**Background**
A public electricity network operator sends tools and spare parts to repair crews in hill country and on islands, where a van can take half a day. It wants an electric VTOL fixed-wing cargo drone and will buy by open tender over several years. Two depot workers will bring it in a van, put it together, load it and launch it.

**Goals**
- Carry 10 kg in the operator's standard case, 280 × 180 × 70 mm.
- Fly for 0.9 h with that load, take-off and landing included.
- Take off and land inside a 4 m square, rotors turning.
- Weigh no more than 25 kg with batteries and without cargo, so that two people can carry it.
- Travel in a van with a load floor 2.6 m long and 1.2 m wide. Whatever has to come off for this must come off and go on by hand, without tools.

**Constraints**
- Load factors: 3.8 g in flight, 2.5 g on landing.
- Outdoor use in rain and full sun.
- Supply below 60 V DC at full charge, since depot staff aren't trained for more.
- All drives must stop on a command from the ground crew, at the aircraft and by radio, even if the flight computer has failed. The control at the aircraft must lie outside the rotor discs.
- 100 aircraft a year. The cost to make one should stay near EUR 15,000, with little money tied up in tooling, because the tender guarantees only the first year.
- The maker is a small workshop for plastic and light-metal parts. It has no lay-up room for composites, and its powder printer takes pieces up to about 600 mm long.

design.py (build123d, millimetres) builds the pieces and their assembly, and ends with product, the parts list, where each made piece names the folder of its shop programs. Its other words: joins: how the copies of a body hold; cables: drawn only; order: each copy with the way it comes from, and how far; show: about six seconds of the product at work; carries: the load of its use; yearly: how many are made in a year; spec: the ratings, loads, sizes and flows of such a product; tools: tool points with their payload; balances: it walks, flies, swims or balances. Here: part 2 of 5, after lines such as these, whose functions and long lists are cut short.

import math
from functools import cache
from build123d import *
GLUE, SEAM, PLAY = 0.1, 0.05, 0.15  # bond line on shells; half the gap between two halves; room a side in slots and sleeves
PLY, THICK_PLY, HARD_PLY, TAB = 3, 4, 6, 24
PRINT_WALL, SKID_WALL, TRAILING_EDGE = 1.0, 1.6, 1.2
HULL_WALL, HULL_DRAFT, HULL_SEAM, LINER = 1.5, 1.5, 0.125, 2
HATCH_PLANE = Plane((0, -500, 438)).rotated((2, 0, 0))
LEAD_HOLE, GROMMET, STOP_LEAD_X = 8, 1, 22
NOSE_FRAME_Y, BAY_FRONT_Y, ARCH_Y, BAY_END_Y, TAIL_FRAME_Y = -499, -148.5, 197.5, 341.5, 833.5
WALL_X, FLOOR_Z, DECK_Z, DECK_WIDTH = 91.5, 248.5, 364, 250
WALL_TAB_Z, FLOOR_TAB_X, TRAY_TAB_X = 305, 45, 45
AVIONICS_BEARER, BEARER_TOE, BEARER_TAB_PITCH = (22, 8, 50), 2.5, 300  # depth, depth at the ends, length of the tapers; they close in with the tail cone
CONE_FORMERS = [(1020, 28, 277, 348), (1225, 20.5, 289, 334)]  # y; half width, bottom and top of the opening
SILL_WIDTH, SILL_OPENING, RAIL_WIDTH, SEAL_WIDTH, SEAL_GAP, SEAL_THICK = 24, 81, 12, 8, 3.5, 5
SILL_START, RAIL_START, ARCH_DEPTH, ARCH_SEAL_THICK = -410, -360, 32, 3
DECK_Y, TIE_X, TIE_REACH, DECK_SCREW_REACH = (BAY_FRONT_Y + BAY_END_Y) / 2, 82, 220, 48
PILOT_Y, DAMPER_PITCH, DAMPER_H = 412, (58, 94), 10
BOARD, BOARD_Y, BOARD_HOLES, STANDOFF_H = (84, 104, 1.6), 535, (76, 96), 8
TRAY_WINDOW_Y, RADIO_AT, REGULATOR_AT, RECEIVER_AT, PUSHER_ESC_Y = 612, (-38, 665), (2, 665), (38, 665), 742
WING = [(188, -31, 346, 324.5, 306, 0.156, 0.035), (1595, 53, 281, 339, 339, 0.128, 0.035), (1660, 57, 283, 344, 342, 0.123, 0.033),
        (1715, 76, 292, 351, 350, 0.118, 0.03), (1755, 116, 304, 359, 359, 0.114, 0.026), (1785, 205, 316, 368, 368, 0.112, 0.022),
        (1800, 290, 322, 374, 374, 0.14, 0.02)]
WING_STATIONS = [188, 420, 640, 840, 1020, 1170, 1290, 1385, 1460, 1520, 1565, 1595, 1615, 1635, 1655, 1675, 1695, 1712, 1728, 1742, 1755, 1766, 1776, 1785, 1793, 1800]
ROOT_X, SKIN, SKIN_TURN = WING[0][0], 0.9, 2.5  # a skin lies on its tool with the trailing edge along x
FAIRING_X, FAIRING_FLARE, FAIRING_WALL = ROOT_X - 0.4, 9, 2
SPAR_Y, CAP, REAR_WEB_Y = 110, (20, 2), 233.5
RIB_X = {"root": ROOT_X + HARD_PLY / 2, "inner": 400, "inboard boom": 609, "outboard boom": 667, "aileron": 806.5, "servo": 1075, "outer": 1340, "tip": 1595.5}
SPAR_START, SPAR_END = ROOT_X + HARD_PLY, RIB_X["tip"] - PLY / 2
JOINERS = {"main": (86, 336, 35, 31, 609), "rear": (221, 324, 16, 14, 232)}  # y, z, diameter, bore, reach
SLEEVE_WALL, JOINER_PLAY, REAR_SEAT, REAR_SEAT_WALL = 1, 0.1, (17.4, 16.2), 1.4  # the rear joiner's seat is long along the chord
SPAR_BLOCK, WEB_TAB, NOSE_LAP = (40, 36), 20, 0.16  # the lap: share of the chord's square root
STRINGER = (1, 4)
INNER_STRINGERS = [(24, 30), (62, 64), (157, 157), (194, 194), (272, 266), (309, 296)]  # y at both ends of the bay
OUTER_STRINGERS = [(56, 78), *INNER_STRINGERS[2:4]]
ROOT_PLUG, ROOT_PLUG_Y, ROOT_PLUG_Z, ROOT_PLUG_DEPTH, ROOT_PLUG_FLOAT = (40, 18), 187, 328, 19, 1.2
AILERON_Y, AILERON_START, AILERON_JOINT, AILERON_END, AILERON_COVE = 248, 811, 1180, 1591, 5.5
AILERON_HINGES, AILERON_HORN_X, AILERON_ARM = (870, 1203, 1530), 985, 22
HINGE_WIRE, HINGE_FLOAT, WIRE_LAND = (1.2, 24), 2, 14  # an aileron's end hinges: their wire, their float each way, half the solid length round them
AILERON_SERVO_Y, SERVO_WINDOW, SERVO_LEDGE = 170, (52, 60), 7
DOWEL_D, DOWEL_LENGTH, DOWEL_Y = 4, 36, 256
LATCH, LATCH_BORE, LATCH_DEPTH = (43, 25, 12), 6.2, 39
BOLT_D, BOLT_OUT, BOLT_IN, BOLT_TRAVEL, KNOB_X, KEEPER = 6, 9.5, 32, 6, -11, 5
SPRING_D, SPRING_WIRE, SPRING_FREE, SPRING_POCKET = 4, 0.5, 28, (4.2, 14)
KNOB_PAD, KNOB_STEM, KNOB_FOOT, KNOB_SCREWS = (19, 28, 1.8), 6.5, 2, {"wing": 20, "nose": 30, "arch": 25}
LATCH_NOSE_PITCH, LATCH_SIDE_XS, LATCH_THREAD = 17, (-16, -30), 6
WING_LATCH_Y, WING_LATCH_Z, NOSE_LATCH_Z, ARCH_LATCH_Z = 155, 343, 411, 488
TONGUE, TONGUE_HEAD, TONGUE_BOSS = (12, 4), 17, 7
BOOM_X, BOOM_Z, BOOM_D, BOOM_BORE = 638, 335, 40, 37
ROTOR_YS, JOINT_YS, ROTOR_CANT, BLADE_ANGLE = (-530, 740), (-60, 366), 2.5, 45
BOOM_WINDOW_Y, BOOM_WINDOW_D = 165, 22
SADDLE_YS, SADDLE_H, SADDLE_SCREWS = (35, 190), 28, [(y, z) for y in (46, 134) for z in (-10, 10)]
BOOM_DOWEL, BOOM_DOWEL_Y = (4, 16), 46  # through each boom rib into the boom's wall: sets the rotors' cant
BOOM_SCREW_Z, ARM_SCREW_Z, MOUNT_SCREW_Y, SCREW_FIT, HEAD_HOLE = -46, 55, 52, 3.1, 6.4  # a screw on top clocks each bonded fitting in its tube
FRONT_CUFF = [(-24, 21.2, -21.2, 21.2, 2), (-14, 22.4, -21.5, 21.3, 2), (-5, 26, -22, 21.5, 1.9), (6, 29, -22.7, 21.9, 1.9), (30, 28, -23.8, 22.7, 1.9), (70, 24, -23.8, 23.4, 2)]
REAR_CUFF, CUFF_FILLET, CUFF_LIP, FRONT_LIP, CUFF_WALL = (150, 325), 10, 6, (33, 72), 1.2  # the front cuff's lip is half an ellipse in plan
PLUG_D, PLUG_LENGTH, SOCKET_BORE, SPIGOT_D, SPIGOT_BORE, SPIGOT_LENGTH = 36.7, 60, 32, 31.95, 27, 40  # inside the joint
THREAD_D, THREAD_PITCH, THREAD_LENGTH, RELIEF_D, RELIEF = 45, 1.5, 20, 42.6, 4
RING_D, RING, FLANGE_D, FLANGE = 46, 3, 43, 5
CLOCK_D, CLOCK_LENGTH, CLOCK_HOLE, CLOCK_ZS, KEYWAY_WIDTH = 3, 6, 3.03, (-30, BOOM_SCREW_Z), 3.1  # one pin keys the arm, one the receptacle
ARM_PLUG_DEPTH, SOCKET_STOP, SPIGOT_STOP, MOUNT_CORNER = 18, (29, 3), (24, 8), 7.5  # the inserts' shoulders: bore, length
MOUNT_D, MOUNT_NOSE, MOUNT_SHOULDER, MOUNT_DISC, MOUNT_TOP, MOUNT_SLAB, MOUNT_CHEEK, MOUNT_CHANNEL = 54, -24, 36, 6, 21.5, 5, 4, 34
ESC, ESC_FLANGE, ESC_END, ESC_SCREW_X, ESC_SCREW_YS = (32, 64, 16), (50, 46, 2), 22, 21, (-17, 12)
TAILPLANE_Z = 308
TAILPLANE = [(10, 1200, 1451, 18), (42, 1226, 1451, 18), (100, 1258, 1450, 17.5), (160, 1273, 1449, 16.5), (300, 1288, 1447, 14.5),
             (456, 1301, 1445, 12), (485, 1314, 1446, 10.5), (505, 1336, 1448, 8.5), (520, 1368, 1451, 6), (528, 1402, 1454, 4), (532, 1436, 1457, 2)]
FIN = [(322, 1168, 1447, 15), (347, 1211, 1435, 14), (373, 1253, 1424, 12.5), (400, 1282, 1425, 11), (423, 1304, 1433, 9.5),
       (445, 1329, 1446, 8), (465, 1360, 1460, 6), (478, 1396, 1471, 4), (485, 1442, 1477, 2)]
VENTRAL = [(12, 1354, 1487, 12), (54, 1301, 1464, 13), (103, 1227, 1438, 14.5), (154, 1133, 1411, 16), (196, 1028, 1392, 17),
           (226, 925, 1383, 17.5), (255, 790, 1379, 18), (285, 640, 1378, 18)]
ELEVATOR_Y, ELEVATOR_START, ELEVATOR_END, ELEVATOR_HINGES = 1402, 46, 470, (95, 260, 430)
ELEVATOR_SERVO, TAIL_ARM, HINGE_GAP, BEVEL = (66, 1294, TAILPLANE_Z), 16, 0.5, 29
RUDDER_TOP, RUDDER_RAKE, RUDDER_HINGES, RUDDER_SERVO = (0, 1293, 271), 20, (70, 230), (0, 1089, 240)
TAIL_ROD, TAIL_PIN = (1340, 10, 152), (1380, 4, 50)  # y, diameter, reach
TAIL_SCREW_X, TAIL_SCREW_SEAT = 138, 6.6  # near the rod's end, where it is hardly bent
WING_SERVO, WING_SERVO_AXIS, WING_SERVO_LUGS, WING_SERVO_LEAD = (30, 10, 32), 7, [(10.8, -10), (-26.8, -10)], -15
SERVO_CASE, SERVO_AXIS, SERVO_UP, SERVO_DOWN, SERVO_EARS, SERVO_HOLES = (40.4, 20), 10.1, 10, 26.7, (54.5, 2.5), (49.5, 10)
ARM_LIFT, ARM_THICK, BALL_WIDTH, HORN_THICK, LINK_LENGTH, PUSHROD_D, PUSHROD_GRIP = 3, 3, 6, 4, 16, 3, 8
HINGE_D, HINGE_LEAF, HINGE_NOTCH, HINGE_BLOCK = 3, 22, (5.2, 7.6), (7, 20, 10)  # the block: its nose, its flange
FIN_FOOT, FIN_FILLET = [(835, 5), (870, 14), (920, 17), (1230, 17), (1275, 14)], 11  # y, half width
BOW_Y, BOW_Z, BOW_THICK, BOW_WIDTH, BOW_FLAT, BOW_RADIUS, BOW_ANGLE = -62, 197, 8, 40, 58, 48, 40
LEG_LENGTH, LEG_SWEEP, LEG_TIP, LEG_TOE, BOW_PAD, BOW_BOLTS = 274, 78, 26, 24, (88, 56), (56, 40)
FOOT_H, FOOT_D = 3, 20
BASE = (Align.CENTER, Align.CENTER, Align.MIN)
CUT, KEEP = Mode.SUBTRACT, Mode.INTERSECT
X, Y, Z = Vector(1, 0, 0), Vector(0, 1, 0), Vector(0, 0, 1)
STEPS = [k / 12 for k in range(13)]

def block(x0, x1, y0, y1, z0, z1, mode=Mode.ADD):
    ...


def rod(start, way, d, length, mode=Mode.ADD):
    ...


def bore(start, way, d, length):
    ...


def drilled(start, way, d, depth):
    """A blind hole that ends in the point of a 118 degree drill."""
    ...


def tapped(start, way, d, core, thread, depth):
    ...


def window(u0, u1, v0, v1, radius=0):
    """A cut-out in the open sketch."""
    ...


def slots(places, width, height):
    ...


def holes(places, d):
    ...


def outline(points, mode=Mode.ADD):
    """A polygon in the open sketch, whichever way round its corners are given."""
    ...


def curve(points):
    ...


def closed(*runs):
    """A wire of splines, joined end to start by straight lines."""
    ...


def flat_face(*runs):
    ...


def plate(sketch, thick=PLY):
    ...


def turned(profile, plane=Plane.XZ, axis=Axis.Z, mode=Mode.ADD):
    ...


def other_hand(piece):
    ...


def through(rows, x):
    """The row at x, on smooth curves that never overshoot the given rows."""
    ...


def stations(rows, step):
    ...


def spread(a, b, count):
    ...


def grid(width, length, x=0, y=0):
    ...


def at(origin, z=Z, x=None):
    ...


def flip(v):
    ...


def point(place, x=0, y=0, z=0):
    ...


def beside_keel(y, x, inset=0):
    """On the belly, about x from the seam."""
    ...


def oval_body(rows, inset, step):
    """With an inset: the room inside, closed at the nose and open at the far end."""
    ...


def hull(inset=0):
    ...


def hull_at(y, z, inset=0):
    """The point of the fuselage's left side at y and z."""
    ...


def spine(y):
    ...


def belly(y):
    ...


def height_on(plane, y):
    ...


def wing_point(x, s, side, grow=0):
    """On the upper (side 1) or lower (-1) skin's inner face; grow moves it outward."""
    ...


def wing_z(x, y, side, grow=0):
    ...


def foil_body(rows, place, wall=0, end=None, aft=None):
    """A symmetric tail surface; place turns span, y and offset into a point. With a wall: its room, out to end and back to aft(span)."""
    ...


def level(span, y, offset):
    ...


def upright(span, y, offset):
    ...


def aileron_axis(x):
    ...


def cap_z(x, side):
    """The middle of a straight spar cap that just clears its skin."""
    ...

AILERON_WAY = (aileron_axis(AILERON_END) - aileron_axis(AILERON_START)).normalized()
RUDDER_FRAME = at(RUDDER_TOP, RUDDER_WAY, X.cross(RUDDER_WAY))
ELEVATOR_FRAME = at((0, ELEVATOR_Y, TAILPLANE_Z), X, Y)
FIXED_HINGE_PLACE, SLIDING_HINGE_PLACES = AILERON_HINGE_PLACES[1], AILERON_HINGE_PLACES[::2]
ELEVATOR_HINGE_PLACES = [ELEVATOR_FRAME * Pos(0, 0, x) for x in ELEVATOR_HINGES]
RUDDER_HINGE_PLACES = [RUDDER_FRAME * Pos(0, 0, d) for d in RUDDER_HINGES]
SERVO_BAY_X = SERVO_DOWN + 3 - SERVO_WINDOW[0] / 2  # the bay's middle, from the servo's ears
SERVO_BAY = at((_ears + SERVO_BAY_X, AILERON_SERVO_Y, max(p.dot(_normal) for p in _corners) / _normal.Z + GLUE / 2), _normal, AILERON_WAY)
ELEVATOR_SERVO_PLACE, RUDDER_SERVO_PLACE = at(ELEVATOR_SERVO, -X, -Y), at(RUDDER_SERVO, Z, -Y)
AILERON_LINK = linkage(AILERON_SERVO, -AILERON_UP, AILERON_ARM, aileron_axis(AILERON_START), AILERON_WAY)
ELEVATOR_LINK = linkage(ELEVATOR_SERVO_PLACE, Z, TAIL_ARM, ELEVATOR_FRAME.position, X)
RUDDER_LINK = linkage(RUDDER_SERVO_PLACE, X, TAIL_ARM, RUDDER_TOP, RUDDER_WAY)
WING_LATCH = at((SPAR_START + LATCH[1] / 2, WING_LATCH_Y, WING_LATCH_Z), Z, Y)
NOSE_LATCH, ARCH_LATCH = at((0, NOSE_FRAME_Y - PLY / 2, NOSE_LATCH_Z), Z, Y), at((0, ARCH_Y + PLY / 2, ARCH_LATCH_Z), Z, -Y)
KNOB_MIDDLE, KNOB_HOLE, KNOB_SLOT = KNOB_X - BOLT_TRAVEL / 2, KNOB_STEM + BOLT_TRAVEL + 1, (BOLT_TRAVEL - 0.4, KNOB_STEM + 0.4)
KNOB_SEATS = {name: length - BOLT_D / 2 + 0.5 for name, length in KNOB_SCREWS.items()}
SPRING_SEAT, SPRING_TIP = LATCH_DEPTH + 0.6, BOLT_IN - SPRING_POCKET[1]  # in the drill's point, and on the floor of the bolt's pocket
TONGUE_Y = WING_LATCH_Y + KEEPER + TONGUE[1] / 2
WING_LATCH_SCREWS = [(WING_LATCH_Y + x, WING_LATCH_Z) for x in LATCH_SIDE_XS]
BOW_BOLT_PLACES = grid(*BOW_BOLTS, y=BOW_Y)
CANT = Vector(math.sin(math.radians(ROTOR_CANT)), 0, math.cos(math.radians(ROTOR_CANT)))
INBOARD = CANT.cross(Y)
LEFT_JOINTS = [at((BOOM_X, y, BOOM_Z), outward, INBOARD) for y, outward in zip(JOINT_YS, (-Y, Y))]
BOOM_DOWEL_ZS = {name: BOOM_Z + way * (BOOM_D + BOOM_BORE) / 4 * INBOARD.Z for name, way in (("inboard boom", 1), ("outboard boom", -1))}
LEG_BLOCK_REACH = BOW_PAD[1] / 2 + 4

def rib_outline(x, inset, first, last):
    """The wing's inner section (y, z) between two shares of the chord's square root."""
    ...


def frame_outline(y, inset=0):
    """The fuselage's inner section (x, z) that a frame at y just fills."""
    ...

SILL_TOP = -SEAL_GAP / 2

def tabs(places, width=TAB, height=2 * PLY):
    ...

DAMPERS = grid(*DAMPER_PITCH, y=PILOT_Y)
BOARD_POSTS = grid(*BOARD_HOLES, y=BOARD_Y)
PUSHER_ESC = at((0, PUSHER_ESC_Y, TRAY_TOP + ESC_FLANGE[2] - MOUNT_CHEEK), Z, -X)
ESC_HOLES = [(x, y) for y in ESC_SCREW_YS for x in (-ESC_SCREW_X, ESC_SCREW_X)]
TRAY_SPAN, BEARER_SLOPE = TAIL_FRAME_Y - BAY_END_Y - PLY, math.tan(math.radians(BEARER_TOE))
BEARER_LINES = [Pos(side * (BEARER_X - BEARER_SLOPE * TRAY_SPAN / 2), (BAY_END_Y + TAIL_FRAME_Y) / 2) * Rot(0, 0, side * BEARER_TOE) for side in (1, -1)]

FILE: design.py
def make_avionics_tray():
    front, back = BAY_END_Y + PLY / 2, TAIL_FRAME_Y - PLY / 2
    with BuildSketch() as tray:
        outline([(-72, front), (72, front), (64, 690), (44, back), (-44, back), (-64, 690)])
        tabs([(-TRAY_TAB_X, front), (TRAY_TAB_X, front), (0, back)])
        with Locations(*BEARER_LINES):
            slots([(0, way * BEARER_TAB_PITCH / 2) for way in (-1, 1)], PLY + 2 * PLAY, TAB + 2 * PLAY)  # roomy: the bearers are bonded by their top edges
        holes(DAMPERS, 4.5)
        holes(BOARD_POSTS, 3.4)
        holes([tuple(point(PUSHER_ESC, x, y))[:2] for x, y in ESC_HOLES], 3.4)
        holes([(0, PILOT_Y), (0, BOARD_Y)], 56)
        window(-34, 34, TRAY_WINDOW_Y - 16, TRAY_WINDOW_Y + 16, 8)
        window(-ESC[0] / 2 - 0.5, ESC[0] / 2 + 0.5, PUSHER_ESC_Y - ESC_END - 1, PUSHER_ESC_Y - ESC_END + ESC[1] + 1)
    return plate(tray)


def make_avionics_bearer():
    """Seen from the side (y, z), origin at the middle of its top edge: stiffens the avionics tray from frame to frame, so that the autopilot's dampers stand on a rigid base."""
    depth, end, taper = AVIONICS_BEARER
    half = (TRAY_SPAN * math.hypot(1, BEARER_SLOPE) - PLY * BEARER_SLOPE) / 2
    with BuildSketch() as bearer:
        outline([(-half, 0), (-half, -end), (taper - half, -depth), (half - taper, -depth), (half, -end), (half, 0)])
        tabs([(way * BEARER_TAB_PITCH / 2, 0) for way in (-1, 1)])
    return plate(bearer)


def make_autopilot_plate():
    with BuildSketch() as deck:
        RectangleRounded(DAMPER_PITCH[0] + 16, DAMPER_PITCH[1] + 16, 8)
        holes(grid(*DAMPER_PITCH), 4.5)
    return plate(deck)


def seam_edge(start, end, height, inward):
    """Points (x, y) in the hatch's seam plane, along the shell's inside at a height above that plane."""
    points = []
    for y in spread(start, end, 13):
        p = HATCH_PLANE.from_local_coords((0, y - HATCH_PLANE.origin.Y, height))
        points.append((hull_at(p.Y, p.Z, HULL_WALL + GLUE).X - inward, y - HATCH_PLANE.origin.Y))
    return points


FORMER_YS = (BAY_FRONT_Y, ARCH_Y + PLY / 2 - KEEPER - PLY / 2)
RAIL_TOP, RAIL_END = SEAL_GAP / 2 + PLY, FORMER_YS[1] - PLY


def make_sill():
    """A longeron along the hatch opening, narrowing where the batteries pass."""
    edge = seam_edge(SILL_START, ARCH_Y - PLY / 2 - 0.1, SILL_TOP, 0)
    with BuildSketch() as sill:
        add(flat_face(edge, [(x - SILL_WIDTH, y) for x, y in edge[::-1]]))
        window(0, SILL_OPENING, -50, 250)
    return plate(sill)


def make_hatch_rail():
    edge = seam_edge(RAIL_START, RAIL_END, RAIL_TOP, 0)
    with BuildSketch() as rail:
        add(flat_face(edge, [(x - RAIL_WIDTH, y) for x, y in edge[::-1]]))
    return plate(rail)


def make_hatch_seal():
    """Soft foam, squeezed by 30% at about 5 kPa. It sheds rain and stops rattling; the bay is vented and drained, not tight."""
    edge = seam_edge(RAIL_START, RAIL_END, RAIL_TOP, (RAIL_WIDTH - SEAL_WIDTH) / 2)
    with BuildSketch() as seal:
        add(flat_face(edge, [(x - SEAL_WIDTH, y) for x, y in edge[::-1]]))
    return plate(seal, SEAL_THICK)


def make_arch_seal():
    """On the arch frame's face; the hatch's end former is bonded where it squeezes this by a third."""
    with BuildSketch() as seal:
        add(frame_outline(ARCH_Y, 0.5))
        add(frame_outline(ARCH_Y, 0.5 + SEAL_WIDTH), mode=CUT)
        window(-200, 200, 150, height_on(HATCH_PLANE, ARCH_Y) + SILL_TOP)
    return plate(seal, ARCH_SEAL_THICK)


def make_hatch_former():
    with BuildSketch() as former:
        add(frame_outline(FORMER_YS[0]))
        add(frame_outline(FORMER_YS[0], 14), mode=CUT)
        window(-200, 200, 150, height_on(HATCH_PLANE, FORMER_YS[0] + PLY / 2) + RAIL_TOP + 0.05)
    return plate(former)


def make_hatch_end_former():
    """The rear latch shoots into it."""
    with BuildSketch() as former:
        add(frame_outline(FORMER_YS[1]))
        add(frame_outline(FORMER_YS[1], ARCH_DEPTH), mode=CUT)
        window(-200, 200, 150, height_on(HATCH_PLANE, FORMER_YS[1]) + SEAL_GAP / 2)
        holes([(0, ARCH_LATCH_Z)], BOLT_D + 0.4)
    return plate(former)


def make_deck_cleat():
    """Bonded to a bay wall, under a tie-down or a deck screw."""
    reach = WALL_X - PLY / 2 - TIE_X
    with BuildPart() as cleat:
        with BuildSketch(Plane.XZ):
            outline([(reach, 0), (-7, 0), (-7, -11), (reach - 2, -24), (reach, -24)])
        extrude(amount=12, both=True)
        bore((0, 0, 0), -Z, 5, 9)
    return cleat.part


# ---------------------------------------------------------------- landing gear

def leg_plane():
    """On the underside of the left leg where its bend ends; x runs down the leg."""
    a = math.radians(BOW_ANGLE)
    return Plane((BOW_FLAT + BOW_RADIUS * math.sin(a), 0, BOW_RADIUS * (math.cos(a) - 1)), (math.cos(a), 0, -math.sin(a)), (math.sin(a), 0, math.cos(a)))


def leg_outline():
    toe = LEG_LENGTH - LEG_TOE
    return [(0, -BOW_WIDTH / 2), (toe, -LEG_SWEEP - LEG_TIP / 2), (LEG_LENGTH, -LEG_SWEEP - LEG_TIP / 2),
            (LEG_LENGTH, -LEG_SWEEP + LEG_TIP / 2), (toe, -LEG_SWEEP + LEG_TIP / 2), (0, BOW_WIDTH / 2)]


def pad_edge():
    """The bow is wider where the bolts pass through it."""
    return [(BOW_PAD[0] / 2, BOW_PAD[1] / 2), (BOW_FLAT - 2, BOW_WIDTH / 2)]


def make_leg_bow():
    edge = [(0, BOW_PAD[1] / 2), *pad_edge(), (BOW_FLAT, BOW_WIDTH / 2)]
    with BuildPart() as bow:
        with BuildSketch():
            outline([*edge, *((x, -y) for x, y in edge[::-1])])
        extrude(amount=BOW_THICK)
        revolve(bow.faces().sort_by(Axis.X)[-1], Axis((BOW_FLAT, 0, -BOW_RADIUS), Y), BOW_ANGLE)
        with BuildSketch(leg_plane()):
            outline(leg_outline())
        extrude(amount=BOW_THICK)
        mirror(about=Plane.YZ)
        for x, y in grid(*BOW_BOLTS):
            bore((x, y, 0), Z, 4.5, BOW_THICK)
    return bow.part


def make_leg_shoe():
    """Pushed over a leg's toe; the sole is level. Origin under the middle of the toe's end."""
    tip = leg_plane().from_local_coords((LEG_LENGTH, 0, 0))
    toe = Plane((0, 0, BOW_Z + tip.Z - FOOT_H), leg_plane().x_dir, leg_plane().z_dir)
    with BuildPart() as shoe:
        with Locations(toe):
            block(-LEG_TOE + 4, 3, -LEG_TIP / 2 - 2, LEG_TIP / 2 + 2, -2, BOW_THICK + 2)
        with BuildSketch():
            RectangleRounded(FOOT_D + 4, LEG_TIP + 4, 5)
        extrude(amount=toe.origin.Z + 3)
        with Locations(toe):
            block(-LEG_TOE, 0, -LEG_TIP / 2 - PLAY, LEG_TIP / 2 + PLAY, -PLAY, BOW_THICK + PLAY, CUT)
    return shoe.part


def make_leg_saddle():
    with BuildPart() as saddle:
        with BuildSketch(Plane.XY.offset(BOW_Z + BOW_THICK)):
            with Locations((0, BOW_Y)):
                RectangleRounded(*BOW_PAD, 6)
            holes(BOW_BOLT_PLACES, 4.5)
        extrude(amount=25)
        add(hull(-PLAY), mode=CUT)
    return saddle.part


LEG_NUT_Z = FLOOR_Z - PLY / 2 - 4


def make_leg_block():
    """A cross beam between belly and floor, out to the bay walls; the bow's nuts are trapped in its top."""
    top, half, room = FLOOR_Z - PLY / 2, WALL_X + PLY / 2, BOW_PAD[1] / 2 - 1
    with BuildPart() as leg_block:
        with BuildSketch(Plane.XY.offset(top)):
            with Locations((0, BOW_Y)):
                RectangleRounded(2 * half, 2 * LEG_BLOCK_REACH, 3)
            window(-20, 20, BOW_Y - room, BOW_Y + room, 5)
            window(-42, 42, BOW_Y - 12, BOW_Y + 12, 5)
            for side in (1, -1):
                window(side * 46, side * (half - 6), BOW_Y - room, BOW_Y + room, 5)
            holes(BOW_BOLT_PLACES, 4.5)
        extrude(amount=-50)
        add(hull(HULL_WALL + GLUE), mode=KEEP)
        with BuildSketch(Plane.XY.offset(LEG_NUT_Z)):
            with Locations(*BOW_BOLT_PLACES):
                RegularPolygon(3.65, 6, major_radius=False)
        extrude(amount=5, mode=CUT)
    return leg_block.part


# ---------------------------------------------------------------- wing

def skin_section(x, side):
    outer, inner = ([wing_point(x, s, side, grow) for s in STEPS] for grow in (SKIN, 0))
    return closed(outer, inner[::-1], [outer[0] - Z * side * SKIN])


@cache
def skin_blank(side):
    return Solid.make_loft([skin_section(x, side) for x in WING_STATIONS])


def boom_notch(side, edge):
    """Where the boom breaks through a skin, in plan, from the leading (edge 0) or trailing edge (1) to where the skin clears it.
    It is wide enough for the skin to be laid on over the boom."""
    radius, rim = BOOM_D / 2 + 0.9, wing_point(BOOM_X, edge, side).Y

    def half_width(y):
        return math.sqrt(max(radius ** 2 - min(max(side * (wing_z(BOOM_X + u, y, side, g) - BOOM_Z), 0) for u in (-radius, radius) for g in (0, SKIN)) ** 2, 0))

    inward = 1 - 2 * edge
    length = next(d for d in range(2, 200) if half_width(rim + inward * d) == 0)
    ys = [rim + inward * length * (1 - f * f) for f in spread(1, 0.2, 9)]
    run = [(max(half_width(y), 2.5), y) for y in ys]
    run[0] = (radius + 3 if edge == 0 else run[0][0], rim - inward * 3)
    tip = (0, rim + inward * (length + 2))
    points = [Vector(BOOM_X + u, y) for u, y in (*run, tip, *((-u, y) for u, y in run[::-1]))]
    with BuildSketch() as notch:
        with BuildLine():
            Spline(*points)
            Line(points[-1], points[0])
        make_face()
    return notch.sketch


def skin_openings(side):
    with BuildSketch() as openings:
        start, end = RIB_X["aileron"] + PLY / 2, SPAR_END
        with Locations(((start + end) / 2, AILERON_Y - AILERON_COVE + 60)):
            RectangleRounded(end - start, 120, 2)
        for edge in (0, 1):
            add(boom_notch(side, edge))
        if side < 0:
            with Locations(tuple(SERVO_BAY.position)[:2]):
                RectangleRounded(*(w + 2 * SERVO_LEDGE + 0.8 for w in SERVO_WINDOW), 4.4)
        else:
            with Locations(tuple(point(WING_LATCH, KNOB_MIDDLE))[:2]):
                SlotOverall(KNOB_HOLE + 1, KNOB_STEM + 2, rotation=90)
    return openings.sketch


@cache
def wing_skin(side):
    with BuildPart() as skin:
        add(skin_blank(side).rotate(Axis.Z, SKIN_TURN))
        extrude(skin_openings(side).rotate(Axis.Z, SKIN_TURN), amount=400, dir=Z, mode=CUT)
    return skin.part


def make_upper_wing_skin_left():
    return wing_skin(1)


def make_lower_wing_skin_left():
    return wing_skin(-1)


def make_upper_wing_skin_right():
    return other_hand(wing_skin(1))


def make_lower_wing_skin_right():
    return other_hand(wing_skin(-1))


def middle_z(x, y):
    return (wing_z(x, y, 1) + wing_z(x, y, -1)) / 2


INNER_BAY, OUTER_BAY = (SPAR_START, RIB_X["inboard boom"] - HARD_PLY / 2), (RIB_X["outboard boom"] + HARD_PLY / 2, SPAR_END)
SERVO_REACH = SERVO_WINDOW[0] / 2 + 2 * SERVO_LEDGE + 3
# Stringers cut the skins into panels 38 wide, which buckle at 6 MPa of shear (the booms' full pitch torque gives 4.2) or 25 to 40 K of sun
# Each kind: its span, and its copies' lines and sides
STRINGERS = {"inner": (INNER_BAY, [(ys, side) for side in (-1, 1) for ys in INNER_STRINGERS]),
             "outer": (OUTER_BAY, [(OUTER_STRINGERS[0], -1), *((ys, 1) for ys in OUTER_STRINGERS)]),
             "short": ((OUTER_BAY[0], round(SERVO_BAY.position.X - SERVO_REACH)), [(ys, -1) for ys in OUTER_STRINGERS[1:]]),
             "tip": ((round(SERVO_BAY.position.X + SERVO_REACH), OUTER_BAY[1]), [(ys, -1) for ys in OUTER_STRINGERS[1:]])}


@cache
def stringer_line(span, ys, side):
    """The ends of the axis of a straight stringer that just clears its skin."""
    a, b = (Vector(x, y, wing_z(x, y, side)) for x, y in zip(span, ys))
    room = min(side * (wing_z(p.X, p.Y + v, side) - p.Z) for p in spread(a, b, 7) for v in (-STRINGER[0] / 2, STRINGER[0] / 2))
    return [p + Z * side * (room - GLUE / 2 - STRINGER[1] / 2) for p in (a, b)]


def stringer_places(kind):
    span, lines = STRINGERS[kind]
    return [at((a + b) / 2, (b - a).cross(Y), b - a) for a, b in (stringer_line(span, *line) for line in lines)]


def stringer_length(kind):
    start, end = STRINGERS[kind][0]
    return end - start - 2


def make_stringer(kind):
    with BuildPart() as stringer:
        Box(stringer_length(kind), *STRINGER)
    return stringer.part


def stringer_notches(x):
    for span, lines in STRINGERS.values():
        for ys, side in lines if span[0] < x < span[1] else []:
            a, b = stringer_line(span, ys, side)
            p = a + (b - a) * ((x - a.X) / (b.X - a.X))
            window(p.Y - STRINGER[0] / 2 - 0.2, p.Y + STRINGER[0] / 2 + 0.2, p.Z - side * (STRINGER[1] / 2 + GLUE), p.Z + side * 10)


def nose_run(x, inset):
    """Round the inside of the leading edge, from the lower skin to the upper."""
    run = []
    for s in spread(-NOSE_LAP, NOSE_LAP, 13):
        p, before, after = (wing_point(x, abs(v), math.copysign(1, v), -SEAM) for v in (s, s - 0.001, s + 0.001))
        run.append(p + (after - before).normalized().cross(X) * inset)
    return run


@cache
def nose_strip(start, end):
    """Laps the skins' seam at the leading edge from inside: 17 on each skin at the root, 9 at the tip."""
    with BuildPart() as strip:
        add(Solid.make_loft([closed(nose_run(x, GLUE / 2), nose_run(x, GLUE / 2 + PRINT_WALL)[::-1]) for x in spread(start + 0.3, end - 0.3, 3)]))
    return strip.part


def make_inner_nose_strip_left():
    return nose_strip(*INNER_BAY)


def make_middle_nose_strip_left():
    return nose_strip(OUTER_BAY[0], RIB_X["servo"])


def make_outer_nose_strip_left():
    return nose_strip(RIB_X["servo"], OUTER_BAY[1])


def make_inner_nose_strip_right():
    return other_hand(make_inner_nose_strip_left())


def make_middle_nose_strip_right():
    return other_hand(make_middle_nose_strip_left())


def make_outer_nose_strip_right():
    return other_hand(make_outer_nose_strip_left())


def spar_middle(x):
    return (cap_z(x, 1) + cap_z(x, -1)) / 2


def rib(name):
    """Seen from the tip (y, z). Ribs that a web crosses are halved into it from above."""
    x, ply = RIB_X[name], HARD_PLY if name == "root" or "boom" in name else PLY
    _, le, te, *_ = through(WING, x)
    short = name in ("servo", "outer")
    last = math.sqrt((REAR_WEB_Y - THICK_PLY / 2 - 0.1 - le) / (te - le)) if short else 0.965
    with BuildSketch() as sheet:
        add(rib_outline(x + ply / 2, GLUE, 0.1 if ply == HARD_PLY or name == "tip" else NOSE_LAP + 0.01, last))
        stringer_notches(x)
        if name not in ("root", "tip"):
            for side in (1, -1):
                window(SPAR_Y - CAP[0] / 2 - PLAY, SPAR_Y + CAP[0] / 2 + PLAY, cap_z(x, side) - side * (CAP[1] / 2 + PLAY), cap_z(x, side) + side * 10)
        crossings = {"inner": 2, "aileron": 2, "servo": 1, "outer": 1}.get(name, 0)
        for y, thick in ((SPAR_Y, PLY), (REAR_WEB_Y, THICK_PLY))[:crossings]:
            window(y - thick / 2 - PLAY, y + thick / 2 + PLAY, 280, middle_z(x, y))
        y, z, d, _, reach = JOINERS["main"]
        if x < reach + PLY:
            holes([(y, z)], d + 2 * (SLEEVE_WALL + PLAY))
        if ply == HARD_PLY:
            slots([(SPAR_Y + 0.5, spar_middle(x))], PLY + 1, WEB_TAB)  # the web's tab lies against its front; filled epoxy takes up the rest
        if name == "root":
            with Locations(JOINERS["rear"][:2]):
                SlotOverall(*(size + 2 * (REAR_SEAT_WALL + PLAY) for size in REAR_SEAT), mode=CUT)
            slots([(ROOT_PLUG_Y, ROOT_PLUG_Z)], *ROOT_PLUG)
            slots([(TONGUE_Y, WING_LATCH_Z)], TONGUE[1] + 1, TONGUE[0] + 1)
            holes(WING_LATCH_SCREWS, 3.4)
        elif "boom" in name:
            holes([(BOOM_WINDOW_Y, BOOM_Z)], BOOM_WINDOW_D)
            holes([(y, BOOM_Z + z) for y, z in SADDLE_SCREWS], 3.2)
            holes([(BOOM_DOWEL_Y, BOOM_DOWEL_ZS[name])], BOOM_DOWEL[0] + GLUE)
        elif name != "tip":
            depth = wing_z(x, 195, 1) - wing_z(x, 195, -1) - 16
            with Locations((160, middle_z(x, 180))):
                SlotOverall(60, depth, mode=CUT)
    return plate(sheet, ply)


def make_root_rib():
    return rib("root")


def make_inner_rib():
    return rib("inner")


def make_inboard_boom_rib():
    return rib("inboard boom")


def make_outboard_boom_rib():
    return rib("outboard boom")


def make_aileron_rib():
    return rib("aileron")


def make_servo_rib():
    return rib("servo")


def make_outer_rib():
    return rib("outer")


def make_tip_rib():
    return rib("tip")


def web(span, y, thick, ribs, ends=()):
    """Seen from ahead (x, z): between the caps, or between the skins; its tabs go through the ribs at its ends."""
    def edge(x, side):
        if y == SPAR_Y:
            return cap_z(x, side) - side * (CAP[1] / 2 + 0.05)
        return side * min(side * wing_z(x, y + v, side, -GLUE) for v in (-thick / 2, thick / 2))

    runs = [[(x, edge(x, side)) for x in spread(span[0] + 0.05, span[1] - 0.05, 7)] for side in (1, -1)]
    with BuildSketch() as sheet:
        add(flat_face(runs[0], runs[1][::-1]))
        for name in ribs:
            window(RIB_X[name] - PLY / 2 - PLAY, RIB_X[name] + PLY / 2 + PLAY, middle_z(RIB_X[name], y) - 0.1, 400)
        for name in ends:
            tabs([(min(max(RIB_X[name], span[0]), span[1]), spar_middle(RIB_X[name]))], 2 * (HARD_PLY - 0.2), WEB_TAB)
        if y == REAR_WEB_Y and span == OUTER_BAY:
            holes([(x, aileron_axis(x).Z) for x in AILERON_HINGES], HINGE_BLOCK[0] + 2 * PLAY)
    return plate(sheet, thick)


def make_inner_main_web():
    return web(INNER_BAY, SPAR_Y, PLY, ["inner"], ["root", "inboard boom"])


def make_outer_main_web():
    return web(OUTER_BAY, SPAR_Y, PLY, ["aileron", "servo", "outer"], ["outboard boom"])


def make_inner_rear_web():
    return web(INNER_BAY, REAR_WEB_Y, THICK_PLY, ["inner"])


def make_outer_rear_web():
    return web(OUTER_BAY, REAR_WEB_Y, THICK_PLY, ["aileron"])


def cap_place(side):
    a, b = (Vector(x, SPAR_Y, cap_z(x, side)) for x in (SPAR_START, SPAR_END))
    return at((a + b) / 2, (b - a).cross(Y), b - a)


CAP_LENGTH = SPAR_END - SPAR_START - 1


def make_spar_cap():
    with BuildPart() as cap:
        Box(CAP_LENGTH, *CAP)
    return cap.part


def make_spar_block():
    """Ties the joiner's sleeve to the main web at the root and at the boom: 950 N at 3.8 g is 0.7 MPa in the bond. Origin on the sleeve's axis."""
    y, _, d, *_ = JOINERS["main"]
    inside, face = d + 2 * (SLEEVE_WALL + PLAY), SPAR_Y - PLY / 2 - GLUE / 2 - y
    radius = inside / 2 + 1.5
    with BuildPart() as spar_block:
        with BuildSketch():
            Circle(radius)
            outline([(0, -radius), (face, -SPAR_BLOCK[1] / 2), (face, SPAR_BLOCK[1] / 2), (0, radius)])
            holes([(0, 0)], inside)
        extrude(amount=SPAR_BLOCK[0] / 2, both=True)
    return spar_block.part


def make_rear_joiner_seat():
    """Holds the wing's incidence and leaves 0.7 each way along the chord. Bonded through the root rib and to the rear web; origin at its mouth."""
    y, *_, reach = JOINERS["rear"]
    depth, half = reach + 0.5 - ROOT_X, REAR_WEB_Y - THICK_PLY / 2 - GLUE / 2 - y
    with BuildPart() as seat:
        with BuildSketch():
            SlotOverall(*(size + 2 * REAR_SEAT_WALL for size in REAR_SEAT))
        extrude(amount=HARD_PLY + GLUE / 2)
        with BuildSketch(Plane.XY.offset(HARD_PLY + GLUE / 2)):
            RectangleRounded(2 * half, 2 * half, 2)
        extrude(amount=depth + 1.5 - HARD_PLY)
        with BuildSketch():
            SlotOverall(*REAR_SEAT)
        extrude(amount=depth, mode=CUT)
        chamfer(seat.faces().sort_by(Axis.Z)[0].inner_wires()[0].edges(), 0.6)
    return seat.part


def make_hinge_block():
    """Carries an aileron hinge's fixed leaf from the rear web out to the knuckle; in the hinge's frame."""
    nose, width, height = HINGE_BLOCK
    face, tip, back = REAR_WEB_Y - THICK_PLY / 2 - GLUE / 2 - AILERON_Y, -HINGE_NOTCH[1] / 2, -HINGE_LEAF - 0.5
    with BuildPart() as hinge_block:
        block(back, face, -height / 2, height / 2, -width / 2, width / 2)
        rod((face, 0, 0), X, nose, tip - face)
        bore((back, 0, 0), X, HINGE_D + 0.2, -back)
    return hinge_block.part


@cache
def make_front_cuff_left():
    """Blends the boom into the leading edge, and covers the skins' notches."""
    def wing(grow):
        sections = [[[wing_point(BOOM_X + u, s, side, grow) for s in STEPS] for side in (1, -1)] for u in (-40, 0, 40)]
        return Solid.make_loft([closed(upper, lower[::-1]) for upper, lower in sections])

    with BuildPart() as cuff:
        with BuildSketch():
            with Locations((BOOM_X, wing_point(BOOM_X, 0, 1).Y)):
                Ellipse(*FRONT_LIP)
        extrude(amount=400)
        add(wing(SKIN + GLUE + CUFF_WALL), mode=KEEP)
        with Locations((BOOM_X, 0, BOOM_Z)):
            add(oval_body(FRONT_CUFF, 0, 5))
        add(wing(SKIN + GLUE), mode=CUT)
        bore((BOOM_X, FRONT_CUFF[0][0], BOOM_Z), Y, BOOM_D + 2 * PLAY, 100)
        bore(point(LEFT_JOINTS[0], z=BOOM_SCREW_Z), CANT, HEAD_HOLE, BOOM_D)
        bore(point(LEFT_JOINTS[0], z=CLOCK_ZS[1]), INBOARD, CLOCK_D + 0.6, BOOM_D)
    return cuff.part


def cuff_run(y, grow):
    """Across the boom's back: a lip on the skin, a fillet, the crown, and down again. It rides over the skin where the boom goes under."""
    def skin(u):
        return wing_z(BOOM_X + u, y, 1, SKIN + GLUE) - BOOM_Z

    boom, over = BOOM_D / 2 + GLUE, skin(0) + 0.3
    r, fillet_radius = (boom + over + math.hypot(over - boom, 1.5)) / 2, max(CUFF_FILLET, 2 - skin(0))
    reach, origin, flanks = math.sqrt((r + fillet_radius) ** 2 - (skin(0) + fillet_radius) ** 2), Vector(BOOM_X, y, BOOM_Z), []
    for side in (1, -1):
        rise = skin(side * reach) + fillet_radius
        centre, lip = Vector(side * math.sqrt((r + fillet_radius) ** 2 - rise ** 2), 0, rise), side * (reach + CUFF_LIP)
        down = centre.normalized()
        flanks.append([origin + Vector(lip, 0, skin(lip) + grow), *(origin + centre - way * (fillet_radius - grow) for way in (Z, (Z + down).normalized(), down))])
    crown = Edge.make_three_point_arc(flanks[0][-1], origin + Z * (r + grow), flanks[1][-1])
    return [*(edge for f in flanks for edge in (Edge.make_line(*f[:2]), Edge.make_three_point_arc(*f[1:]))), crown], [f[0] for f in flanks]


@cache
def make_rear_cuff_left():
    """Blends the boom into the upper skin, and covers its notch."""
    sections = []
    for y in spread(*REAR_CUFF, 15):
        (inner, low), (outer, high) = cuff_run(y, 0), cuff_run(y, PRINT_WALL)
        sections.append(Wire([*inner, *outer, *map(Edge.make_line, low, high)]))
    with BuildPart() as cuff:
        add(Solid.make_loft(sections))
        bore(point(LEFT_JOINTS[1], z=BOOM_SCREW_Z), CANT, HEAD_HOLE, BOOM_D)
    return cuff.part


def make_front_cuff_right():
    return other_hand(make_front_cuff_left())


def make_rear_cuff_right():
    return other_hand(make_rear_cuff_left())


def make_boom_saddle():
    """Between a boom rib and the boom; origin on the boom's axis."""
    face = RIB_X["outboard boom"] - HARD_PLY / 2 - BOOM_X
    with BuildPart() as saddle:
        block(10, face, *SADDLE_YS, -SADDLE_H / 2, SADDLE_H / 2)
        bore((0, SADDLE_YS[0], 0), Y, BOOM_D + 2 * PLAY, SADDLE_YS[1] - SADDLE_YS[0])
        bore((face, BOOM_WINDOW_Y, 0), -X, BOOM_WINDOW_D, 20)
        bore((face, BOOM_DOWEL_Y, 0), -X, BOOM_DOWEL[0] + 2.5, 20)
        for y, z in SADDLE_SCREWS:
            bore((face, y, z), -X, 2.3, 20)
    return saddle.part


def make_wing_tongue():
    """Stands out of the root fairing, on whose boss its head bears; origin at the bolt's hole."""
    root, tip = FAIRING_X - TONGUE_BOSS - WING_LATCH.position.X, 8
    with BuildSketch() as tongue:
        outline([(root, -TONGUE[0] / 2), (tip - 3, -TONGUE[0] / 2), (tip, 3 - TONGUE[0] / 2), (tip, TONGUE[0] / 2 - 3), (tip - 3, TONGUE[0] / 2), (root, TONGUE[0] / 2)])
        with Locations((root - 2.5, 0)):
            Rectangle(5, TONGUE_HEAD)
        holes([(0, 0)], BOLT_D + 0.8)
    return plate(tongue, TONGUE[1])


def make_latch_housing():
    length, width, height = LATCH
    with BuildPart() as housing:
        block(-length, 0, -width / 2, width / 2, -height / 2, height / 2)
        drilled((0, 0, 0), -X, LATCH_BORE, LATCH_DEPTH)
        with BuildSketch(Plane.XY.offset(KNOB_FOOT - 0.5)):
            with Locations((KNOB_MIDDLE, 0)):
                SlotCenterToCenter(*KNOB_SLOT)
        extrude(amount=height, mode=CUT)
        for start, way in latch_threads():
            tapped(start, way, 3, 2.5, LATCH_THREAD, LATCH_THREAD + 1.5)
    return housing.part


def latch_threads():
    """Two in the nose, for a frame; two in each flank, for a root rib."""
    return [*((Vector(0, y, 0), -X) for y in (-LATCH_NOSE_PITCH / 2, LATCH_NOSE_PITCH / 2)),
            *((Vector(x, side * LATCH[1] / 2, 0), -Y * side) for x in LATCH_SIDE_XS for side in (1, -1))]


def make_latch_bolt():
    """Coated with PTFE and guided over 32: a thumb 28 off its axis would lock it only above a friction of 0.56."""
    r = BOLT_D / 2
    with BuildPart() as bolt:
        turned([(-BOLT_IN, 0), (-BOLT_IN, r - 0.3), (0.3 - BOLT_IN, r), (BOLT_OUT - 1, r), (BOLT_OUT, r - 1), (BOLT_OUT, 0)], Plane.XY, Axis.X)
        drilled((-BOLT_IN, 0, 0), X, *SPRING_POCKET)
        bore((KNOB_X, 0, -BOLT_D), Z, 3, 2 * BOLT_D)
    return bolt.part


def make_latch_spring():
    return tube(SPRING_D, SPRING_D - 2 * SPRING_WIRE, SPRING_SEAT - SPRING_TIP)


def latch_knob(place, skin, gap, seat):
    """A thumb slide screwed onto the bolt; shut, its pad covers the hole in the skin, whose height is skin(y)."""
    a, b = (Vector(x, 0, skin(point(place, x).Y) + gap - place.position.Z) for x in (KNOB_MIDDLE - 1, KNOB_MIDDLE + 1))
    pad = Plane((a + b) / 2, b - a, (b - a).cross(Y))
    with BuildPart() as knob:
        rod((KNOB_X, 0, KNOB_FOOT), Z, KNOB_STEM + 3, seat - KNOB_FOOT)
        split(bisect_by=pad.offset(KNOB_PAD[2] / 2))
        with BuildSketch(pad):
            RectangleRounded(*KNOB_PAD[:2], 7)
        extrude(amount=KNOB_PAD[2], taper=20)
        rod((KNOB_X, 0, KNOB_FOOT), Z, KNOB_STEM, seat - KNOB_FOOT)
        bore((KNOB_X - KNOB_STEM, 0, 0), X, BOLT_D, 2 * KNOB_STEM)
        bore((KNOB_X, 0, 0), Z, 3.2, seat)
        bore((KNOB_X, 0, seat), Z, HEAD_HOLE, 5)
    return knob.part


def make_wing_latch_knob():
    return latch_knob(WING_LATCH, lambda y: wing_z(WING_LATCH.position.X, y, 1, SKIN), 1, KNOB_SEATS["wing"])

def make_nose_latch_knob():
    return latch_knob(NOSE_LATCH, spine, 0.5, KNOB_SEATS["nose"])


def make_arch_latch_knob():
    return latch_knob(ARCH_LATCH, spine, 0.5, KNOB_SEATS["arch"])


def tube(d, inside, length):
    with BuildPart() as part:
        Cylinder(d / 2, length, align=BASE)
        if inside:
            Cylinder(inside / 2, length, align=BASE, mode=CUT)
    return part.part


# ---------------------------------------------------------------- control surfaces and tail

def hinge_seats(places, leaf, reach=HINGE_NOTCH[1] / 2, width=HINGE_NOTCH[0]):
    """Notches for the knuckles and holes for the leaves, aft (leaf 1) or ahead (-1)."""
    for place in places:
        with Locations(place):
            block(-reach, HINGE_NOTCH[1] / 2, -12, 12, -width / 2, width / 2, CUT)
        bore(place.position, Plane(place).x_dir * leaf, HINGE_D + 0.2, HINGE_LEAF + 0.5)


def wire_seat(place):
    """A notch in which the hinge block floats, and a slot from the nose in which the wire is bonded across it."""
    notch, slot, length = HINGE_BLOCK[0] + 2 * HINGE_FLOAT, HINGE_WIRE[0] + 2 * GLUE, HINGE_WIRE[1] + 2 * PLAY
    with Locations(place):
        block(-12, HINGE_NOTCH[1] / 2, -12, 12, -notch / 2, notch / 2, CUT)
        block(-12, 0, -slot / 2, slot / 2, -length / 2, length / 2, CUT)
        Cylinder(slot / 2, length, mode=CUT)


def horn(link, root, arm):
    """A control horn from the surface, between two distances aft of the hinge, out to the eye under the ball."""
    ball = Plane(link[2])
    side = math.copysign(1, ball.y_dir.dot(Plane(link[0]).x_dir))
    with BuildSketch(ball.offset(-BALL_WIDTH / 2)) as shape:
        Circle(3.8)
        outline([(-2.7, -side * 2.7), (root[0], -side * arm), (root[1], -side * arm), (2.7, side * 2.7)])
        holes([(0, 0)], 3)
    extrude(shape.sketch, amount=HORN_THICK, dir=-ball.z_dir)


def aileron_section(x, wall=0):
    """A round nose about the hinge, then the wing's own section."""
    _, le, te, *_ = through(WING, x)
    centre, end = aileron_axis(x), te - (te - AILERON_Y) * (0.3 if wall else 0)
    upper, lower = ([Vector(x, y, wing_z(x, y, side, SKIN - wall)) for y in spread(AILERON_Y, end, 5)] for side in (1, -1))
    nose = Edge.make_three_point_arc(lower[0], centre - Y * (upper[0].Z - lower[0].Z) / 2, upper[0])
    return Wire([curve(upper), Edge.make_line(upper[-1], lower[-1]), curve(lower[::-1]), nose])


def aileron_half(start, end, cells, sliding):
    with BuildPart() as half:
        add(Solid.make_loft([aileron_section(x) for x in spread(start, end, 3)]))
        for a, b in cells:
            add(Solid.make_loft([aileron_section(x, PRINT_WALL) for x in (a, b)], ruled=True), mode=CUT)
            bore(aileron_axis((a + b) / 2), -Y, 4, 12)  # lets the powder out
        wire_seat(sliding)
        if start < FIXED_HINGE_PLACE.position.X < end:
            hinge_seats([FIXED_HINGE_PLACE], 1, 12, HINGE_BLOCK[0] + 1.4)
        bore(dowel_place().position - AILERON_WAY, AILERON_WAY, DOWEL_D + 0.2, DOWEL_LENGTH + 2)
        if start < AILERON_HORN_X < end:
            horn(AILERON_LINK, (4, 26), AILERON_ARM - 1)
    return half.part


def dowel_place():
    x = AILERON_JOINT - DOWEL_LENGTH / 2
    return at((x, DOWEL_Y, middle_z(x, DOWEL_Y)), AILERON_WAY, Y)


@cache
def make_inner_aileron_left():
    # The aileron is longer than the printer, so two halves are dowelled together
    hinge = AILERON_HINGES[0]
    cells = [(AILERON_START + 2, hinge - WIRE_LAND), (hinge + WIRE_LAND, AILERON_HORN_X), (AILERON_HORN_X + 10, AILERON_JOINT - 21)]
    return aileron_half(AILERON_START, AILERON_JOINT - 0.05, cells, SLIDING_HINGE_PLACES[0])


@cache
def make_outer_aileron_left():
    _, middle, outer = AILERON_HINGES
    return aileron_half(AILERON_JOINT + 0.05, AILERON_END, [(middle + 6, outer - WIRE_LAND), (outer + WIRE_LAND, AILERON_END - 2)], SLIDING_HINGE_PLACES[1])


def make_inner_aileron_right():
    return other_hand(make_inner_aileron_left())


def make_outer_aileron_right():
    return other_hand(make_outer_aileron_left())


BAY_SCREWS = grid(*(w + SERVO_LEDGE for w in SERVO_WINDOW))
EAR_HOLES = [(y, SERVO_CASE[1] / 2 + 0.5 + z) for y, z in grid(*SERVO_HOLES)]
COVER_THICK = 1.5


def make_servo_frame():
    """Bonded inside the lower skin; its ledge takes the flush cover."""
    with BuildPart() as frame:
        with BuildSketch():
            RectangleRounded(*(w + 4 * SERVO_LEDGE for w in SERVO_WINDOW), 8)
        extrude(amount=3)
        for x, y in BAY_SCREWS:
            rod((x, y, 0), Z, 6.4, 6)
            bore((x, y, 0), Z, 1.7, 6)
        with BuildSketch():
            RectangleRounded(*SERVO_WINDOW, 1.5)
        extrude(amount=6, mode=CUT)
    return frame.part


def make_aileron_servo_cover():
    """Carries the aileron servo by its ears, on two ribs; the arm swings in the slot."""
    ears = -SERVO_BAY_X
    with BuildPart() as cover:
        with BuildSketch():
            RectangleRounded(*(w + 2 * SERVO_LEDGE for w in SERVO_WINDOW), 4)
            holes(BAY_SCREWS, 2.5)
            window(ears - SERVO_UP - ARM_LIFT - ARM_THICK - 1, ears - SERVO_UP - ARM_LIFT + 1, -22, 22, 2)
        extrude(amount=-COVER_THICK)
        for side in (1, -1):
            block(ears, ears + 8, side * (SERVO_CASE[0] / 2 + 0.3), side * (SERVO_EARS[0] / 2 + 1.5), 0, SERVO_CASE[1] + 0.5)
            block(1.5 - SERVO_WINDOW[0] / 2, SERVO_WINDOW[0] / 2 - 1.5, side * (SERVO_WINDOW[1] / 2 - 2.3), side * (SERVO_WINDOW[1] / 2 - 0.3), 0, 5)
        for y, z in EAR_HOLES:
            bore((ears, y, z), X, 2.3, 8)
    return cover.part


def bevelled(frame, start, end):
    """Keeps what lies aft of the hinge between two places along it, with a V-shaped nose."""
    rise = 30 * math.tan(math.radians(BEVEL))
    with BuildSketch(Plane(frame).offset(start)) as wedge:
        outline([(HINGE_GAP, 0), (HINGE_GAP + rise, -30), (200, -30), (200, 30), (HINGE_GAP + rise, 30)])
    extrude(wedge.sketch, amount=end - start, dir=Plane(frame).z_dir, mode=KEEP)


def servo_zone(grow=0):
    """The cover's share of a tail surface, in the servo's frame: x0, x1, y0, y1, z0, z1."""
    return (WING_SERVO_LUGS[1][0] - 6 - grow, WING_SERVO_LUGS[0][0] + 6 + grow, -20, -WING_SERVO[1] / 2 - 0.2 + grow / 2, -WING_SERVO[2] - 2 - grow, 10 + grow)


def servo_solid(place):
    x0, x1, _, _, z0, z1 = servo_zone(1.5)
    with Locations(place):
        block(x0, x1, -20, 20, z0, z1, CUT)


def servo_pocket(place, lead):
    """Open to the cover's side; the arm passes through a slot in the other."""
    length, thick, height = WING_SERVO
    with Locations(place):
        block(*servo_zone(0.3), CUT)
        block(WING_SERVO_AXIS - length - 0.3, WING_SERVO_AXIS + 0.3, -20, thick / 2 + 0.3, -height - 0.5, ARM_LIFT, CUT)
        block(-11.5, 11.5, -20, 20, ARM_LIFT - 1, ARM_LIFT + ARM_THICK + 1, CUT)
        for x, z in WING_SERVO_LUGS:
            block(x - 4, x + 4, -20, 1, z - 4.5, z + 4.5, CUT)
    for x, z in WING_SERVO_LUGS:
        bore(point(place, x, 0, z), Plane(place).y_dir, 1.7, 6)
    bore(point(place, WING_SERVO_LEAD), Plane(place).z_dir, LEAD_HOLE, lead)


SERVO_SCREW_SEAT = -4


def servo_cover(surface, place):
    """Flush with the surface; two posts press the servo's lugs down."""
    way = Plane(place).y_dir
    with BuildPart() as cover:
        add(surface)
        with Locations(place):
            block(*servo_zone(), KEEP)
        for x, z in WING_SERVO_LUGS:
            rod(point(place, x, -1, z), -way, 7, WING_SERVO[1] / 2)
            bore(point(place, x, 0, z), -way, 2.5, 20)
            bore(point(place, x, SERVO_SCREW_SEAT, z), -way, 4.8, 20)
    return cover.part


@cache
def tailplane_body():
    return foil_body(TAILPLANE, level)


@cache
def make_tailplane_left():
    with BuildPart() as room:
        add(foil_body(TAILPLANE, level, PRINT_WALL, 490, lambda x: ELEVATOR_Y - 12))
        servo_solid(ELEVATOR_SERVO_PLACE)
        block(0, 500, TAIL_ROD[0] - 0.5, TAIL_ROD[0] + 0.5, 280, 340, CUT)
        for y, d, reach in (TAIL_ROD, TAIL_PIN):
            block(0, reach + 3, y - 0.3 * d, y + 0.3 * d, 280, 340, CUT)
            bore((0, y, TAILPLANE_Z), X, d + 3.4, reach + 3)
        bore((TAIL_SCREW_X, TAIL_ROD[0], 280), Z, 10, 60)
    with BuildPart() as tailplane:
        add(tailplane_body())
        add(room.part, mode=CUT)
        add(hull(-GLUE), mode=CUT)
        block(ELEVATOR_START - 1.5, ELEVATOR_END + 1.5, ELEVATOR_Y - HINGE_GAP, 1500, 280, 340, CUT)
        hinge_seats(ELEVATOR_HINGE_PLACES, -1)
        servo_pocket(ELEVATOR_SERVO_PLACE, 50)
        for y, d, reach in (TAIL_ROD, TAIL_PIN):
            bore((0, y, TAILPLANE_Z), X, d + 0.2, reach + 1)
        bore((TAIL_SCREW_X, TAIL_ROD[0], TAILPLANE_Z), -Z, 3.4, 20)
        bore((TAIL_SCREW_X, TAIL_ROD[0], TAILPLANE_Z - TAIL_SCREW_SEAT), -Z, 6.4, 20)
        for y in (TAIL_ROD[0] - 10, TAIL_ROD[0] + 20):  # drains, and ways out for the powder
            bore((440, y, TAILPLANE_Z), -Z, 4, 20)
    return tailplane.part


@cache
def make_elevator_left():
    with BuildPart() as elevator:
        add(tailplane_body())
        bevelled(ELEVATOR_FRAME, ELEVATOR_START, ELEVATOR_END)
        hinge_seats(ELEVATOR_HINGE_PLACES, 1)
        horn(ELEVATOR_LINK, (4, 22), TAIL_ARM)
    return elevator.part


@cache
def make_elevator_servo_cover_left():
    return servo_cover(tailplane_body(), ELEVATOR_SERVO_PLACE)


def make_tailplane_right():
    return other_hand(make_tailplane_left())


def make_elevator_right():
    return other_hand(make_elevator_left())


def make_elevator_servo_cover_right():
    return other_hand(make_elevator_servo_cover_left())


def make_upper_fin():
    with BuildPart() as fin:
        add(foil_body(FIN, upright))
        add(foil_body(FIN, upright, PRINT_WALL, 446, lambda z: 1420), mode=CUT)
        add(hull(-GLUE), mode=CUT)
    return fin.part


@cache
def ventral_body():
    return foil_body(VENTRAL, upright)


def rudder_hinge_y(z):
    return RUDDER_TOP[1] + (RUDDER_TOP[2] - z) * math.tan(math.radians(RUDDER_RAKE))


SHOE_YS, SHOE_PEG = (1357, 1384), (1371, 5)


def fin_foot_section(y):
    half = through(FIN_FOOT, y)[1]
    edge, depth = beside_keel(y, half, -GLUE - 1.2), FIN_FILLET * half / FIN_FOOT[2][1]
    flank = [Vector(0.6, y, belly(y) - depth - 1), Vector(half * 0.45, y, belly(y) - depth * 0.25 - 1), edge]
    inside = edge + Vector(-2, 0, 4)
    return closed(flank, [inside], [flip(inside)], [flip(p) for p in flank[::-1]])


def make_ventral_fin():
    """Its foot, 34 wide, is bonded across the keel's seam: a landing's 20 N m sideways is 0.3 MPa in the bond."""
    with BuildPart() as room:
        add(foil_body(VENTRAL, upright, SKID_WALL, 300, lambda z: rudder_hinge_y(z) - 12))
        servo_solid(RUDDER_SERVO_PLACE)
        block(-20, 20, 1200, 1500, 0, VENTRAL[0][0] + 14, CUT)
        for y, *_ in CONE_FORMERS:
            block(-20, 20, y - SKID_WALL / 2, y + SKID_WALL / 2, 130, belly(y) + 4, CUT)
    with BuildPart() as fin:
        add(ventral_body())
        add(Solid.make_loft([fin_foot_section(y) for y in stations(FIN_FOOT, 60)]))
        add(room.part, mode=CUT)
        add(hull(-GLUE), mode=CUT)
        with BuildSketch(Plane.YZ):
            outline([(rudder_hinge_y(300) - HINGE_GAP, 300), (1550, 300), (1550, 0), (rudder_hinge_y(0) - HINGE_GAP, 0)])
        extrude(amount=20, both=True, mode=CUT)
        hinge_seats(RUDDER_HINGE_PLACES, -1)
        servo_pocket(RUDDER_SERVO_PLACE, 30)
        bore((0, SHOE_PEG[0], 0), Z, SHOE_PEG[1] + 0.2, VENTRAL[0][0] + 11)
    return fin.part


def make_rudder():
    with BuildPart() as rudder:
        add(ventral_body())
        bevelled(RUDDER_FRAME, -60, 330)
        block(-20, 20, 1200, 1550, RUDDER_TOP[2], 300, CUT)
        hinge_seats(RUDDER_HINGE_PLACES, 1)
        horn(RUDDER_LINK, (6, 26), TAIL_ARM)
    return rudder.part


def make_rudder_servo_cover():
    return servo_cover(ventral_body(), RUDDER_SERVO_PLACE)


def make_wear_shoe():
    """The ventral fin's foot. The pusher runs only in the air and is parked level for landing; a blade that points down clears the ground by 11."""
    with BuildPart() as shoe:
        with BuildSketch():
            with Locations((0, sum(SHOE_YS) / 2)):
                SlotOverall(SHOE_YS[1] - SHOE_YS[0], 12, rotation=90)
        extrude(amount=VENTRAL[0][0] - 0.1)
        fillet(shoe.edges().group_by(Axis.Z)[0], 2)
        rod((0, SHOE_PEG[0], 5), Z, SHOE_PEG[1], VENTRAL[0][0] + 5)
    return shoe.part


def make_tail_rod():
    _, d, reach = TAIL_ROD
    with BuildPart() as spar:
        rod((-reach, 0, 0), X, d, 2 * reach)
        for x in (-TAIL_SCREW_X, TAIL_SCREW_X):
            bore((x, 0, -d), Z, 3, 2 * d)
    return spar.part


# ---------------------------------------------------------------- booms and arms; joint frames have z outward and x inboard

SOCKET_SHOULDER = THREAD_LENGTH + RING
CENTRE_LENGTH = JOINT_YS[1] - JOINT_YS[0] - 2 * SOCKET_SHOULDER
CENTRE_START = JOINT_YS[0] + SOCKET_SHOULDER
ARM_LENGTHS = [abs(rotor - joint) - FLANGE - MOUNT_SHOULDER for rotor, joint in zip(ROTOR_YS, JOINT_YS)]
PLUG_END, RECEPTACLE_FACE = -SOCKET_SHOULDER - PLUG_LENGTH, -SPIGOT_LENGTH - 1
RECEPTACLE_SEAT, PLUG_SEAT = RECEPTACLE_FACE - ARM_PLUG_DEPTH, ARM_PLUG_DEPTH - SPIGOT_LENGTH
KEYWAY_END = PLUG_SEAT - 2


def wall_holes(z, ways, outside):
    """Radial holes in a tube along z: where each starts, and its way in."""
    return [(Z * z + way * outside / 2, -way) for way in ways]


def boom_holes():
    """Start, way and diameter. Of each pair for a socket's screw the lower one is the port for the adhesive."""
    ends = [lambda z: -z - SOCKET_SHOULDER, lambda z: CENTRE_LENGTH + SOCKET_SHOULDER + z]
    rows = [(BOOM_WINDOW_Y - CENTRE_START, [-X], LEAD_HOLE + 2 * GROMMET), (BOOM_DOWEL_Y - CENTRE_START, [X, -X], BOOM_DOWEL[0] + GLUE),
            *((end(z), [X], CLOCK_D + GLUE) for end in ends for z in CLOCK_ZS), *((end(BOOM_SCREW_Z), [Y, -Y], SCREW_FIT) for end in ends)]
    return [(*hole, d) for z, ways, d in rows for hole in wall_holes(z, ways, BOOM_D)]


def make_boom_centre():
    with BuildPart() as boom:
        add(tube(BOOM_D, BOOM_BORE, CENTRE_LENGTH))
        bore((0, 0, BOOM_WINDOW_Y - CENTRE_START), X, BOOM_WINDOW_D + 2 * GROMMET, BOOM_D)
        for hole in boom_holes():
            bore(*hole, 7)
    return boom.part


def make_arm_tube(length):
    """x is the motor's side."""
    with BuildPart() as arm:
        add(tube(BOOM_D, BOOM_BORE, length))
        for z in (ARM_SCREW_Z - FLANGE, length + MOUNT_SHOULDER - MOUNT_SCREW_Y):
            bore((0, 0, z), X, SCREW_FIT, BOOM_D)
    return arm.part


def grommet(d):
    """Lines a cable hole in the boom, flush outside."""
    with BuildPart() as liner:
        rod((0, 0, 0), X, d + 2 * GROMMET - GLUE, BOOM_D)
        bore((0, 0, 0), X, d, BOOM_D)
        Cylinder(BOOM_D / 2, BOOM_D, mode=KEEP)
        Cylinder(BOOM_BORE / 2 - GROMMET, BOOM_D, mode=CUT)
    return liner.part
